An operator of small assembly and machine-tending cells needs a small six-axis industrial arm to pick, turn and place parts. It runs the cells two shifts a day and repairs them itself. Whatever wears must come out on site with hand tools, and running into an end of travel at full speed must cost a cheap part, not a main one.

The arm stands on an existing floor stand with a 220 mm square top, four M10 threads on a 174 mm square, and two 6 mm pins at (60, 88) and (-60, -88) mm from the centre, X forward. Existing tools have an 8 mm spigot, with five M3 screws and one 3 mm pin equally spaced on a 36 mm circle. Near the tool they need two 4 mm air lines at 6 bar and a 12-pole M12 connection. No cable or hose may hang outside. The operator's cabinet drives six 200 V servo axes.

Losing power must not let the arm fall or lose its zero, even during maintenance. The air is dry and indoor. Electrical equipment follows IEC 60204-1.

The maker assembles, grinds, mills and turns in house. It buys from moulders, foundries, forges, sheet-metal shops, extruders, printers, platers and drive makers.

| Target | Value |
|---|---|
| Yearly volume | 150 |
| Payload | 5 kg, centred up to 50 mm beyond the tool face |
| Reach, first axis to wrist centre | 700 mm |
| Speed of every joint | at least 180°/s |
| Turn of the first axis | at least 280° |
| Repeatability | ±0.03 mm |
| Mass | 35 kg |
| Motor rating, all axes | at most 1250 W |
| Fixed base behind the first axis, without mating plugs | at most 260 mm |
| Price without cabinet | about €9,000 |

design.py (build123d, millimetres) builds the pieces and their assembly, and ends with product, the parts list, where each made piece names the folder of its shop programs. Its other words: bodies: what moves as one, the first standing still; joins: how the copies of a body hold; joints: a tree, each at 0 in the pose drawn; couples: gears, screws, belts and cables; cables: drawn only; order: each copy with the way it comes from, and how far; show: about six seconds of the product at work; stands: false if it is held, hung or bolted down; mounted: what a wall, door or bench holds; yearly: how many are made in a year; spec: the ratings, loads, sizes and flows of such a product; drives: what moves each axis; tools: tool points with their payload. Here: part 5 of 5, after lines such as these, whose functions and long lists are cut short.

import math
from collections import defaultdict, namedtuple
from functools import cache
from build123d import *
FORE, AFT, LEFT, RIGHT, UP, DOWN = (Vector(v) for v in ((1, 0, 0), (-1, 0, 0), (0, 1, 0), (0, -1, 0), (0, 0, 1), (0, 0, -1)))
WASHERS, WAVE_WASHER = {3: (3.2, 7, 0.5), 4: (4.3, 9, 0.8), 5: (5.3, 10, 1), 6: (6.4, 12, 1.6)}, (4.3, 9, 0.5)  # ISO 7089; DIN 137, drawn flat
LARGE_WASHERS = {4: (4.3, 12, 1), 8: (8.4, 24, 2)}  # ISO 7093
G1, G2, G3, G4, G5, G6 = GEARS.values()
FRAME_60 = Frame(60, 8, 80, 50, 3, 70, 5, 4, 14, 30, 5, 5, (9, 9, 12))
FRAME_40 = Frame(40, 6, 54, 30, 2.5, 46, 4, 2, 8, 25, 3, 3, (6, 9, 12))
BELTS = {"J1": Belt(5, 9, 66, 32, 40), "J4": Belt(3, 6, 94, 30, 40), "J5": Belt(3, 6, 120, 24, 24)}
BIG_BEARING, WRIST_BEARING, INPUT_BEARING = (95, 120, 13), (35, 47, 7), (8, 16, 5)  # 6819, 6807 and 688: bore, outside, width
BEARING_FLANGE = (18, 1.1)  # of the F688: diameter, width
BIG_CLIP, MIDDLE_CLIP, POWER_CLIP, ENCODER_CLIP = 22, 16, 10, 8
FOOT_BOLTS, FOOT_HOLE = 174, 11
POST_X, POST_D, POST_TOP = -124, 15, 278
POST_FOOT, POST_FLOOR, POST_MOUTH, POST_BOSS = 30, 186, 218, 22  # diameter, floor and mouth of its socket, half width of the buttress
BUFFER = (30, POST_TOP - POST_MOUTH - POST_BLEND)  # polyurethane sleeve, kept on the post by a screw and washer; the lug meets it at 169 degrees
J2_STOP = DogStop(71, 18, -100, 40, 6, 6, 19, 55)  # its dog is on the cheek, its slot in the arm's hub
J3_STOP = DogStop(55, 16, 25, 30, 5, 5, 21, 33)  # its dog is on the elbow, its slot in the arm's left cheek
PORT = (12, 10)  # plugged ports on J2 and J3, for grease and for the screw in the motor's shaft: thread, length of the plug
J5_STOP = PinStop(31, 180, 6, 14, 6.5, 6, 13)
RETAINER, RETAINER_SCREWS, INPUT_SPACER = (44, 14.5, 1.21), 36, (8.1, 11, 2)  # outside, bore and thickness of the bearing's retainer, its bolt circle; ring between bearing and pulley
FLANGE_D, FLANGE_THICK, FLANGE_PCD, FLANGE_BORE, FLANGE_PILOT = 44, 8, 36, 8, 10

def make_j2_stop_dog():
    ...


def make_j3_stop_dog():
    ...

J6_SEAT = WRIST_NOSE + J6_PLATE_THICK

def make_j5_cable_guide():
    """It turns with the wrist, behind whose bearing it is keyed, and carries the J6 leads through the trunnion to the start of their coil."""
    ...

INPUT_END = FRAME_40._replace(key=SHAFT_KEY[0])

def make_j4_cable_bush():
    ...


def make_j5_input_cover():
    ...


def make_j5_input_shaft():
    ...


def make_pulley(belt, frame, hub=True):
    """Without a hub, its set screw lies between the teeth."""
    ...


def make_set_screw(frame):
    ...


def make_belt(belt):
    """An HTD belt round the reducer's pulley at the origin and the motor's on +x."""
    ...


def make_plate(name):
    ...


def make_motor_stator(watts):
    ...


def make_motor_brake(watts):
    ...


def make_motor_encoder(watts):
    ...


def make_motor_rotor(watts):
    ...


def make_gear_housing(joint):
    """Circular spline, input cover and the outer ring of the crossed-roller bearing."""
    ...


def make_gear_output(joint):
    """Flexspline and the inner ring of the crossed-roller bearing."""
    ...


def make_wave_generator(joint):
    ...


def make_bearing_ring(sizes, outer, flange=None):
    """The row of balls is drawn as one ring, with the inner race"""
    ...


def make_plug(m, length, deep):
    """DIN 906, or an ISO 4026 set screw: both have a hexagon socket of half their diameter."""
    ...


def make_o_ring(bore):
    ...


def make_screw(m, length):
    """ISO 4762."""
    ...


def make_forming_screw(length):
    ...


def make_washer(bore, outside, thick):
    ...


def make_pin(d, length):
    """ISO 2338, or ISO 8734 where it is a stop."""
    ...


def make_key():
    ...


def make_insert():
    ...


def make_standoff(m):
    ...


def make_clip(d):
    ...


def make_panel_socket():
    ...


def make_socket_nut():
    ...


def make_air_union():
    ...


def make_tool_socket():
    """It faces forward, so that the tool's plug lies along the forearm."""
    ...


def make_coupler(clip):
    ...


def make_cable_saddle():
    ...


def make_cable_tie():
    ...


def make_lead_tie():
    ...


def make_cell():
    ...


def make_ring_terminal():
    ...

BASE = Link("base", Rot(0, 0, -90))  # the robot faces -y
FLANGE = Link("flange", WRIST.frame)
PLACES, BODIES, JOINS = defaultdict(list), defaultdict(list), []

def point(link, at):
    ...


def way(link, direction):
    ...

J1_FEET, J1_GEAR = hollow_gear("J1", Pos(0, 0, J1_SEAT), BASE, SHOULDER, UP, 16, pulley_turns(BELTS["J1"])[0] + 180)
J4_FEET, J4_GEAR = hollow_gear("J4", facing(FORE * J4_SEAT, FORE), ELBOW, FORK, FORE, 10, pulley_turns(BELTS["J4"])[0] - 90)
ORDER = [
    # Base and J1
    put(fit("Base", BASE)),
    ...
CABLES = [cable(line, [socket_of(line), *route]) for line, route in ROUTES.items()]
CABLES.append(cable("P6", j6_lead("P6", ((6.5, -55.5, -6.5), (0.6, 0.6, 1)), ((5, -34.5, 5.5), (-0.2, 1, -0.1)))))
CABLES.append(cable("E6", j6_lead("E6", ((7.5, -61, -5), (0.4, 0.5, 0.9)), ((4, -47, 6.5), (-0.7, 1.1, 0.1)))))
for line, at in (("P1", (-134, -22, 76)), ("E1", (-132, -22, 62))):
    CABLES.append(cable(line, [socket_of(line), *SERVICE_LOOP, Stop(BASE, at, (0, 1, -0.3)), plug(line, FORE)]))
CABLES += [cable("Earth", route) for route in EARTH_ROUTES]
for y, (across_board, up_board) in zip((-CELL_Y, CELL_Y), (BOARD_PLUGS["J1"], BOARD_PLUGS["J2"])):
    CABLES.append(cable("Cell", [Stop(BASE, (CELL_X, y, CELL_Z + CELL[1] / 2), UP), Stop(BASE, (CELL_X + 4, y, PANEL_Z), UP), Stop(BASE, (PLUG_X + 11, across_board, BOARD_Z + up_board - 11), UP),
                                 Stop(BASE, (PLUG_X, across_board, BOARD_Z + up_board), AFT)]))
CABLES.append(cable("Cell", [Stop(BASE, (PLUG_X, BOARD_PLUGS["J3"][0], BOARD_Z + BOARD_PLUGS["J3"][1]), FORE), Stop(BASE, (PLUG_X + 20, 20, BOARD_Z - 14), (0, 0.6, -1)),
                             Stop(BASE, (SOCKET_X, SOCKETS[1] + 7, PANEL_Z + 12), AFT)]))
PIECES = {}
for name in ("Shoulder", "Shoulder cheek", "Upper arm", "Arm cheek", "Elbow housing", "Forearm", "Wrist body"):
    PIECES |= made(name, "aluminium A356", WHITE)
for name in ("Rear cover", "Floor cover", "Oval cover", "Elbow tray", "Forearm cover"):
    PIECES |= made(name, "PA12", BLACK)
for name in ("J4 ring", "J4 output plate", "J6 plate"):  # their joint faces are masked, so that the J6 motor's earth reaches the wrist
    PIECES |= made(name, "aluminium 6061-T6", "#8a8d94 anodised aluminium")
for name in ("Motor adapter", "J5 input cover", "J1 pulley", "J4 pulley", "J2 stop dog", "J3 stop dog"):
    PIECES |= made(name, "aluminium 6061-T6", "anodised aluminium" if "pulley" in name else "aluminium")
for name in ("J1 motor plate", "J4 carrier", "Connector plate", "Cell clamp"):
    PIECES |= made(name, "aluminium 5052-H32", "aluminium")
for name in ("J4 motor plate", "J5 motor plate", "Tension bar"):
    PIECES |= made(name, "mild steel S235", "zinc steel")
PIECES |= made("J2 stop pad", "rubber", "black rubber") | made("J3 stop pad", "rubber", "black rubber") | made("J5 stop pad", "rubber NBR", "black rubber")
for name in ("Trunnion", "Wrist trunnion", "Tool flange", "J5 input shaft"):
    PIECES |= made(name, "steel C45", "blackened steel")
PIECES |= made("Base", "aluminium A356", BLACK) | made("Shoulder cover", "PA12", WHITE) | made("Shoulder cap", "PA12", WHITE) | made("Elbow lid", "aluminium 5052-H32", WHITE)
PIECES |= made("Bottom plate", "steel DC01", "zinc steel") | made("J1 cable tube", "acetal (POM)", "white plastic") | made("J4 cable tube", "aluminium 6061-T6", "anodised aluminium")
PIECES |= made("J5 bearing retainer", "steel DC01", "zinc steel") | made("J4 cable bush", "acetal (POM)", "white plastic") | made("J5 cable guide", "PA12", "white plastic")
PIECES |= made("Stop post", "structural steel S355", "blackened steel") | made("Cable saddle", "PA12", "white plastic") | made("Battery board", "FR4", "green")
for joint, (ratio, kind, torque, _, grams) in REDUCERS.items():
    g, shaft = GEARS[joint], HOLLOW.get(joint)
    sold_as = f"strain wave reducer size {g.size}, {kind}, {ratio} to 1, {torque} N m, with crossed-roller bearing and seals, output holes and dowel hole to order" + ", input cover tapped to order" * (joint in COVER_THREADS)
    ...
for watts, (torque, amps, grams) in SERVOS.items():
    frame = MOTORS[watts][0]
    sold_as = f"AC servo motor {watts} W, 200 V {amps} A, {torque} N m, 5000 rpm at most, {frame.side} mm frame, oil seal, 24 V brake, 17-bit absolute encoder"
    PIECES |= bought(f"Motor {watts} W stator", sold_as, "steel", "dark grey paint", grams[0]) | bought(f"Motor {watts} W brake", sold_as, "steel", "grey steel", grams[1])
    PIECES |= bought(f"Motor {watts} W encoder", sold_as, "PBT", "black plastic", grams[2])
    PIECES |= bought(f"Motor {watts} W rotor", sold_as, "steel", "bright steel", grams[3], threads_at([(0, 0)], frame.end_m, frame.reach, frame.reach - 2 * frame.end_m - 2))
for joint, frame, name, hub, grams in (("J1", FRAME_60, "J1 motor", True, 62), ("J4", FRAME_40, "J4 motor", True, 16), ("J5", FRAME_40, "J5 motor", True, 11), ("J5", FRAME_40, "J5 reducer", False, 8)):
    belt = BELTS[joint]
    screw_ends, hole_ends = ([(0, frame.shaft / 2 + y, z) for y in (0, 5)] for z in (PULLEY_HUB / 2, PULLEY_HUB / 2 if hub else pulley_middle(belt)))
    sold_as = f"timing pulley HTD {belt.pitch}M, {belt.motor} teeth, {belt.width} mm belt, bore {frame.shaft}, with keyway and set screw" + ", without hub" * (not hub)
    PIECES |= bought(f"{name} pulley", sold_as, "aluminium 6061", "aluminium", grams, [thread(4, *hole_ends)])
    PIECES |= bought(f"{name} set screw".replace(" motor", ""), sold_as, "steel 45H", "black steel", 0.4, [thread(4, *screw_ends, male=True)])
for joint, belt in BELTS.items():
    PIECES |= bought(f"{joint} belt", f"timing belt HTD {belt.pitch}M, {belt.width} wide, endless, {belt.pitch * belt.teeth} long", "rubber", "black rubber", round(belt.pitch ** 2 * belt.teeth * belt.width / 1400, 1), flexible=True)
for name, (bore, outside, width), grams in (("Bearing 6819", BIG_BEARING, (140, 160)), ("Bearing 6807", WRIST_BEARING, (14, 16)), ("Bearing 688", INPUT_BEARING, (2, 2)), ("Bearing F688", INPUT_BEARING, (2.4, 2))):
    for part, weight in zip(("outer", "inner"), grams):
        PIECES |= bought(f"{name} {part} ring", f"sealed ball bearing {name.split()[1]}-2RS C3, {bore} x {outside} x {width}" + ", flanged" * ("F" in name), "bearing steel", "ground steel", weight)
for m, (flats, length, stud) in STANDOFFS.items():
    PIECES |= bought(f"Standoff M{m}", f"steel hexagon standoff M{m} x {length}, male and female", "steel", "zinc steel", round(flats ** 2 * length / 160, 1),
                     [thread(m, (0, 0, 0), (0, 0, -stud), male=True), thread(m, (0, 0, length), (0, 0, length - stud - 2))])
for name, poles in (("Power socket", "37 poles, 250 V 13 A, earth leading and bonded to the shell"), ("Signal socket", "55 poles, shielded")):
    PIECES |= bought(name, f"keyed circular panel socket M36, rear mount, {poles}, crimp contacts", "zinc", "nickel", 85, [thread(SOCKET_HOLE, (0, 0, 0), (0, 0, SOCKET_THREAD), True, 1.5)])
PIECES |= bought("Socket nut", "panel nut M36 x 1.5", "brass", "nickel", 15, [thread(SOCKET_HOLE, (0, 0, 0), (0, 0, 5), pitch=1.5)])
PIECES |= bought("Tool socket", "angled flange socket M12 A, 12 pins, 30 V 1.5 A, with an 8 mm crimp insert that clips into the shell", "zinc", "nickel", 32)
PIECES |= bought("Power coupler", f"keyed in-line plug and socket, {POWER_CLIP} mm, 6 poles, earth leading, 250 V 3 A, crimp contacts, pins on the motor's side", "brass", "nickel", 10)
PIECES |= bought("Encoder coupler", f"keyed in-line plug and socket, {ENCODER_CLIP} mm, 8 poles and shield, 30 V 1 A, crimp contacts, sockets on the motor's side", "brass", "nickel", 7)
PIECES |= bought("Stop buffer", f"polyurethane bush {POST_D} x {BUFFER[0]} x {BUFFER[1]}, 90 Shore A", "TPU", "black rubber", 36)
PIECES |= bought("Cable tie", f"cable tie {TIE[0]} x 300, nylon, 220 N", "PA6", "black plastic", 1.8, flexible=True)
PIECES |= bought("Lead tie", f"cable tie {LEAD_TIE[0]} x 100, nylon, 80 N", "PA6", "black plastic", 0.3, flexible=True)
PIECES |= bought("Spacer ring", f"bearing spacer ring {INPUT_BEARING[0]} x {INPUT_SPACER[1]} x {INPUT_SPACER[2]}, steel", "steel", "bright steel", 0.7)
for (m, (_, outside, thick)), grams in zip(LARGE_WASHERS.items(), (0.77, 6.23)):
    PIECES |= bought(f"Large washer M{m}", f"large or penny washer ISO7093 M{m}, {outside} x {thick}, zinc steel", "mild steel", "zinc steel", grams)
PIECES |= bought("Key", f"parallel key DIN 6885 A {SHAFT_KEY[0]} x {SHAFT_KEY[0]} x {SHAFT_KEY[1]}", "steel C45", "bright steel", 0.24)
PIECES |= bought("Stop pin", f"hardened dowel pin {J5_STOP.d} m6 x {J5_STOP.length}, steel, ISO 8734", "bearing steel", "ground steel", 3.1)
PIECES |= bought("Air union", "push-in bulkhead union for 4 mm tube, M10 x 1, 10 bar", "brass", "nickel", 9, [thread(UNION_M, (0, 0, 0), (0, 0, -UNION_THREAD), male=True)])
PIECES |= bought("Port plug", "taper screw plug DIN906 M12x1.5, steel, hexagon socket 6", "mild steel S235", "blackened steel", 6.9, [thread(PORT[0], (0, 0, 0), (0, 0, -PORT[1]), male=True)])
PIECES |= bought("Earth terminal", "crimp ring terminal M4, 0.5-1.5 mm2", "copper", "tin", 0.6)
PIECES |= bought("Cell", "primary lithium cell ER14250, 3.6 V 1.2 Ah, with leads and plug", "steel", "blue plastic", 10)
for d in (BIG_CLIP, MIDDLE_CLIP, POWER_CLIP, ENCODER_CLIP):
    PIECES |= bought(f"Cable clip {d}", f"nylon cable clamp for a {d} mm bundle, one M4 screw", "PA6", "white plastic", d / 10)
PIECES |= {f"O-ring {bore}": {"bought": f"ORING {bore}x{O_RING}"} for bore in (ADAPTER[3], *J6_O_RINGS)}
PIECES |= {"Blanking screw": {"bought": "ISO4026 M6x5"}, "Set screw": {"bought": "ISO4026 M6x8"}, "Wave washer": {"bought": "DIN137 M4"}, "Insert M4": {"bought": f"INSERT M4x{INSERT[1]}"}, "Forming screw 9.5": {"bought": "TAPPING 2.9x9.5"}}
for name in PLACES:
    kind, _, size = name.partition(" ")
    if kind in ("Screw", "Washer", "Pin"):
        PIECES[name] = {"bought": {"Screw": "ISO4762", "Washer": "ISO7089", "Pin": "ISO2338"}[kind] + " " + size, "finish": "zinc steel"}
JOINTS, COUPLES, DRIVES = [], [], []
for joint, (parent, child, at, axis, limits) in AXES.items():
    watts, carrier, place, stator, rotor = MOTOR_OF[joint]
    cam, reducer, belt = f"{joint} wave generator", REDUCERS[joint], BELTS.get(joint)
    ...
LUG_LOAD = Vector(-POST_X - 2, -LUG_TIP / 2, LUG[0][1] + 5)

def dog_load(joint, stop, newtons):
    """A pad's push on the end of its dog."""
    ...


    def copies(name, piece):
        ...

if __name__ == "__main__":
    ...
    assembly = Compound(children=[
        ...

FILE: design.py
        *copies("Cable saddle", make_cable_saddle()),  # Cable saddle
        *copies("J5 input cover", make_j5_input_cover()),  # J5 input cover
        *copies("J5 input shaft", make_j5_input_shaft()),  # J5 input shaft
        *copies("J5 bearing retainer", make_plate("J5 bearing retainer")),  # J5 bearing retainer
        *copies("J2 stop dog", make_j2_stop_dog()),  # J2 stop dog
        *copies("J3 stop dog", make_j3_stop_dog()),  # J3 stop dog
        *copies("J4 cable bush", make_j4_cable_bush()),  # J4 cable bush
        *copies("J5 cable guide", make_j5_cable_guide()),  # J5 cable guide
        *copies("J1 reducer housing", make_gear_housing("J1")),  # J1 reducer housing
        *copies("J1 reducer output", make_gear_output("J1")),  # J1 reducer output
        *copies("J1 wave generator", make_wave_generator("J1")),  # J1 wave generator
        *copies("Standoff M5", make_standoff(5)),  # Standoff M5
        *copies("J4 reducer housing", make_gear_housing("J4")),  # J4 reducer housing
        *copies("J4 reducer output", make_gear_output("J4")),  # J4 reducer output
        *copies("J4 wave generator", make_wave_generator("J4")),  # J4 wave generator
        *copies("Standoff M3", make_standoff(3)),  # Standoff M3
        *copies("Motor 400 W stator", make_motor_stator(400)),  # Motor 400 W stator
        *copies("Motor 400 W brake", make_motor_brake(400)),  # Motor 400 W brake
        *copies("Motor 400 W encoder", make_motor_encoder(400)),  # Motor 400 W encoder
        *copies("Motor 400 W rotor", make_motor_rotor(400)),  # Motor 400 W rotor
        *copies("J1 motor pulley", make_pulley(BELTS["J1"], FRAME_60)),  # J1 motor pulley
        *copies("J1 set screw", make_set_screw(FRAME_60)),  # J1 set screw
        *copies("J1 belt", make_belt(BELTS["J1"])),  # J1 belt
        *copies("Earth terminal", make_ring_terminal()),  # Earth terminal
        *copies("Wave washer", make_washer(*WAVE_WASHER)),  # Wave washer
        *copies("J2 reducer housing", make_gear_housing("J2")),  # J2 reducer housing
        *copies("J2 reducer output", make_gear_output("J2")),  # J2 reducer output
        *copies("J2 wave generator", make_wave_generator("J2")),  # J2 wave generator
        *copies("O-ring 53", make_o_ring(53)),  # O-ring 53
        *copies("Bearing 6819 outer ring", make_bearing_ring(BIG_BEARING, True)),  # Bearing 6819 outer ring
        *copies("Bearing 6819 inner ring", make_bearing_ring(BIG_BEARING, False)),  # Bearing 6819 inner ring
        *copies("Port plug", make_plug(*PORT, 5)),  # Port plug
        *copies("Cable clip 22", make_clip(22)),  # Cable clip 22
        *copies("Cable clip 16", make_clip(16)),  # Cable clip 16
        *copies("Motor 100 W stator", make_motor_stator(100)),  # Motor 100 W stator
        *copies("Motor 100 W brake", make_motor_brake(100)),  # Motor 100 W brake
        *copies("Motor 100 W encoder", make_motor_encoder(100)),  # Motor 100 W encoder
        *copies("Motor 100 W rotor", make_motor_rotor(100)),  # Motor 100 W rotor
        *copies("J4 motor pulley", make_pulley(BELTS["J4"], FRAME_40)),  # J4 motor pulley
        *copies("J4 set screw", make_set_screw(FRAME_40)),  # J4 set screw
        *copies("J4 belt", make_belt(BELTS["J4"])),  # J4 belt
        *copies("Blanking screw", make_plug(6, 5, 2)),  # Blanking screw
        *copies("J3 reducer housing", make_gear_housing("J3")),  # J3 reducer housing
        *copies("J3 reducer output", make_gear_output("J3")),  # J3 reducer output
        *copies("J3 wave generator", make_wave_generator("J3")),  # J3 wave generator
        *copies("Motor 200 W stator", make_motor_stator(200)),  # Motor 200 W stator
        *copies("Motor 200 W brake", make_motor_brake(200)),  # Motor 200 W brake
        *copies("Motor 200 W encoder", make_motor_encoder(200)),  # Motor 200 W encoder
        *copies("Motor 200 W rotor", make_motor_rotor(200)),  # Motor 200 W rotor
        *copies("J5 reducer housing", make_gear_housing("J5")),  # J5 reducer housing
        *copies("J5 reducer output", make_gear_output("J5")),  # J5 reducer output
        *copies("J5 wave generator", make_wave_generator("J5")),  # J5 wave generator
        *copies("Bearing 6807 outer ring", make_bearing_ring(WRIST_BEARING, True)),  # Bearing 6807 outer ring
        *copies("Bearing 6807 inner ring", make_bearing_ring(WRIST_BEARING, False)),  # Bearing 6807 inner ring
        *copies("O-ring 34", make_o_ring(34)),  # O-ring 34
        *copies("O-ring 50", make_o_ring(50)),  # O-ring 50
        *copies("J6 reducer housing", make_gear_housing("J6")),  # J6 reducer housing
        *copies("J6 reducer output", make_gear_output("J6")),  # J6 reducer output
        *copies("J6 wave generator", make_wave_generator("J6")),  # J6 wave generator
        *copies("Motor 50 W stator", make_motor_stator(50)),  # Motor 50 W stator
        *copies("Motor 50 W brake", make_motor_brake(50)),  # Motor 50 W brake
        *copies("Motor 50 W encoder", make_motor_encoder(50)),  # Motor 50 W encoder
        *copies("Motor 50 W rotor", make_motor_rotor(50)),  # Motor 50 W rotor
        *copies("J5 reducer pulley", make_pulley(BELTS["J5"], INPUT_END, False)),  # J5 reducer pulley
        *copies("J5 reducer set screw", make_set_screw(FRAME_40)),  # J5 reducer set screw
        *copies("J5 motor pulley", make_pulley(BELTS["J5"], FRAME_40)),  # J5 motor pulley
        *copies("J5 set screw", make_set_screw(FRAME_40)),  # J5 set screw
        *copies("J5 belt", make_belt(BELTS["J5"])),  # J5 belt
        *copies("Cable clip 10", make_clip(10)),  # Cable clip 10
        *copies("Cable clip 8", make_clip(8)),  # Cable clip 8
        *copies("Tool socket", make_tool_socket()),  # Tool socket
        *copies("Air union", make_air_union()),  # Air union
        *copies("Power socket", make_panel_socket()),  # Power socket
        *copies("Signal socket", make_panel_socket()),  # Signal socket
        *copies("Socket nut", make_socket_nut()),  # Socket nut
        *copies("Insert M4", make_insert()),  # Insert M4
        *copies("Stop buffer", make_washer(POST_D, *BUFFER)),  # Stop buffer
        *copies("Cable tie", make_cable_tie()),  # Cable tie
        *copies("Lead tie", make_lead_tie()),  # Lead tie
        *copies("Power coupler", make_coupler(POWER_CLIP)),  # Power coupler
        *copies("Encoder coupler", make_coupler(ENCODER_CLIP)),  # Encoder coupler
        *copies("Spacer ring", make_washer(*INPUT_SPACER)),  # Spacer ring
        *copies("Set screw", make_plug(6, 8, 3)),  # Set screw
        *copies("Key", make_key()),  # Key
        *copies("Bearing 688 outer ring", make_bearing_ring(INPUT_BEARING, True)),  # Bearing 688 outer ring
        *copies("Bearing 688 inner ring", make_bearing_ring(INPUT_BEARING, False)),  # Bearing 688 inner ring
        *copies("Bearing F688 outer ring", make_bearing_ring(INPUT_BEARING, True, BEARING_FLANGE)),  # Bearing F688 outer ring

        *copies("Bearing F688 inner ring", make_bearing_ring(INPUT_BEARING, False)),  # Bearing F688 inner ring
        *copies("Stop pin", make_pin(J5_STOP.d, J5_STOP.length)),  # Stop pin
        *copies("Forming screw 9.5", make_forming_screw(9.5)),  # Forming screw 9.5
        *copies("Cell", make_cell()),  # Cell
        *copies("Pin 3x8", make_pin(3, 8)),  # Pin 3x8
        *copies("Pin 4x10", make_pin(4, 10)),  # Pin 4x10
        *copies("Pin 4x16", make_pin(4, 16)),  # Pin 4x16
        *copies("Pin 6x14", make_pin(6, 14)),  # Pin 6x14
        *copies("Pin 6x24", make_pin(6, 24)),  # Pin 6x24
        *copies("Screw M3x6", make_screw(3, 6)),  # Screw M3x6
        *copies("Screw M3x8", make_screw(3, 8)),  # Screw M3x8
        *copies("Screw M3x10", make_screw(3, 10)),  # Screw M3x10
        *copies("Screw M3x14", make_screw(3, 14)),  # Screw M3x14
        *copies("Screw M3x16", make_screw(3, 16)),  # Screw M3x16
        *copies("Screw M4x6", make_screw(4, 6)),  # Screw M4x6
        *copies("Screw M4x8", make_screw(4, 8)),  # Screw M4x8
        *copies("Screw M4x10", make_screw(4, 10)),  # Screw M4x10
        *copies("Screw M4x12", make_screw(4, 12)),  # Screw M4x12
        *copies("Screw M4x14", make_screw(4, 14)),  # Screw M4x14
        *copies("Screw M4x16", make_screw(4, 16)),  # Screw M4x16
        *copies("Screw M4x20", make_screw(4, 20)),  # Screw M4x20
        *copies("Screw M4x25", make_screw(4, 25)),  # Screw M4x25
        *copies("Screw M4x35", make_screw(4, 35)),  # Screw M4x35
        *copies("Screw M4x40", make_screw(4, 40)),  # Screw M4x40
        *copies("Screw M5x12", make_screw(5, 12)),  # Screw M5x12
        *copies("Screw M5x16", make_screw(5, 16)),  # Screw M5x16
        *copies("Screw M5x20", make_screw(5, 20)),  # Screw M5x20
        *copies("Screw M5x30", make_screw(5, 30)),  # Screw M5x30
        *copies("Screw M5x50", make_screw(5, 50)),  # Screw M5x50
        *copies("Screw M6x16", make_screw(6, 16)),  # Screw M6x16
        *copies("Screw M6x20", make_screw(6, 20)),  # Screw M6x20
        *copies("Screw M6x30", make_screw(6, 30)),  # Screw M6x30
        *copies("Screw M8x12", make_screw(8, 12)),  # Screw M8x12
        *copies("Washer M3", make_washer(*WASHERS[3])),  # Washer M3
        *copies("Washer M4", make_washer(*WASHERS[4])),  # Washer M4
        *copies("Washer M5", make_washer(*WASHERS[5])),  # Washer M5
        *copies("Washer M6", make_washer(*WASHERS[6])),  # Washer M6
        *copies("Large washer M4", make_washer(*LARGE_WASHERS[4])),  # Large washer M4
        *copies("Large washer M8", make_washer(*LARGE_WASHERS[8])),  # Large washer M8
    ])

product = {
    "name": "Six-axis pedestal arm, 5 kg, 700 mm",
    "yearly": 150,
    "pieces": PIECES,
    "bodies": dict(BODIES),
    "joins": JOINS,
    "joints": JOINTS,
    "couples": COUPLES,
    "drives": DRIVES,
    "tools": [{"on": "Tool flange-1", "at": point(FLANGE, FORE * (J6_SEAT + G6.face + FLANGE_THICK)), "payload_kg": 5}],
    # Rails. The controller's cabinet holds the mains breaker, the six servo drivers with their overload trips, the fused 24 V supply and the two-channel stop circuit, whose button cuts the drivers and drops every brake.
    #   200 V three-phase, from driver 1 to 6, by the power socket: J1 and J2 2.8 A (8.5 peak), J3 1.6 A (4.9), J4 and J5 1.1 A (3.5), J6 0.7 A (2.1).
    #   24 V, 2 A, from the brake outputs 1 to 6, by the power socket: 0.3 A a brake.
    #   5 V, 1 A, from the drivers' encoder inputs 1 to 6, by the signal socket: 0.15 A an encoder.
    #   3.6 V, 0.3 mA, from the two cells through the battery board (a diode each, one 100 mA fuse) to the signal socket, where it joins the six encoder cables.
    #   24 V, 1 A, with six inputs and four outputs, from the controller's I/O by the signal socket and the cable Tool to the tool socket.
    # P1 to P6 reach each joint's motor and brake, E1 to E6 its encoder. All are fine-stranded ETFE cores, loose in a 0.3 mm sleeve:
    #   P1 and P2: 4 x 0.5 mm2 of 1.45 mm and a brake pair, 5 mm over all. P3 to P6: 6 x 0.25 mm2 of 1.2 mm, 4.5 mm.
    #   E1 to E6: 3 pairs of 0.14 mm2, 0.8 mm, in one shield, 4.5 mm. Tool: 12 such cores, 5 mm. They fill half of the J4 tube, which each of their plugs passes.
    # Earth, 1.5 mm2, runs from the power socket to its own stud, and from a second one to the studs of shoulder, upper arm, elbow and forearm; the socket's shell earths the connector plate, and P6 the wrist.
    # Air 1 and 2 carry 6 bar from the connector plate to the forearm.
    "cables": CABLES,
    "order": ORDER,
    "show": [
        {"move": {"J1": 55, "J2": 35, "J3": 45, "J5": 40}, "seconds": 1.2},
        {"move": {"J2": 55, "J3": 40, "J5": 25, "J6": 90}, "seconds": 0.7},
        {"move": {"J2": 15, "J3": 25, "J5": 80}, "seconds": 0.7},
        {"move": {"J1": -110, "J4": 90, "J5": -45, "J6": -120}, "seconds": 1.5},
        {"move": {"J2": 50, "J3": 45, "J4": 0, "J5": 25, "J6": -270}, "seconds": 1},
        {"move": {"J1": 0, "J2": 0, "J3": 0, "J5": 0, "J6": 0}, "seconds": 1.3}],
    "stands": False,
    "mounted": ["Base-1"],
    "spec": {"grams": 35000, "volts": 200, "watts": 1250, "mates": [["Base-1", f"holes {FOOT_BOLTS}"], ["Tool flange-1", f"PCD {FLANGE_PCD}"]],
             "loads": [{"on": "Tool flange-1", "newtons": 150, "way": [0, 0, -1]},  # the payload at 3 g
                       {"on": "Stop post-1", "newtons": 2200, "way": way(BASE, LEFT), "at": point(BASE, (POST_X, -POST_D / 2, LUG_LOAD.Z))},  # J1 driven against its stop at peak torque
                       # J1 at full speed, 76 J and 30 J of rotors: the post bends by 22 to 30 degrees, at 5.4 to 8.2 kN. Lug and socket take no more than that
                       {"on": "Shoulder-1", "newtons": 8240, "way": way(BASE, LEFT), "at": point(BASE, LUG_LOAD)},
                       {"on": "Base-1", "newtons": 8240, "way": way(BASE, LEFT), "at": point(BASE, (POST_X, POST_FOOT / 2, POST_MOUTH - 4))},
                       dog_load("J2", J2_STOP, 9300),  # at full speed: 37 J in 8 mm of a pad
                       dog_load("J3", J3_STOP, 7200)]},  # 18 J in 5 mm
}
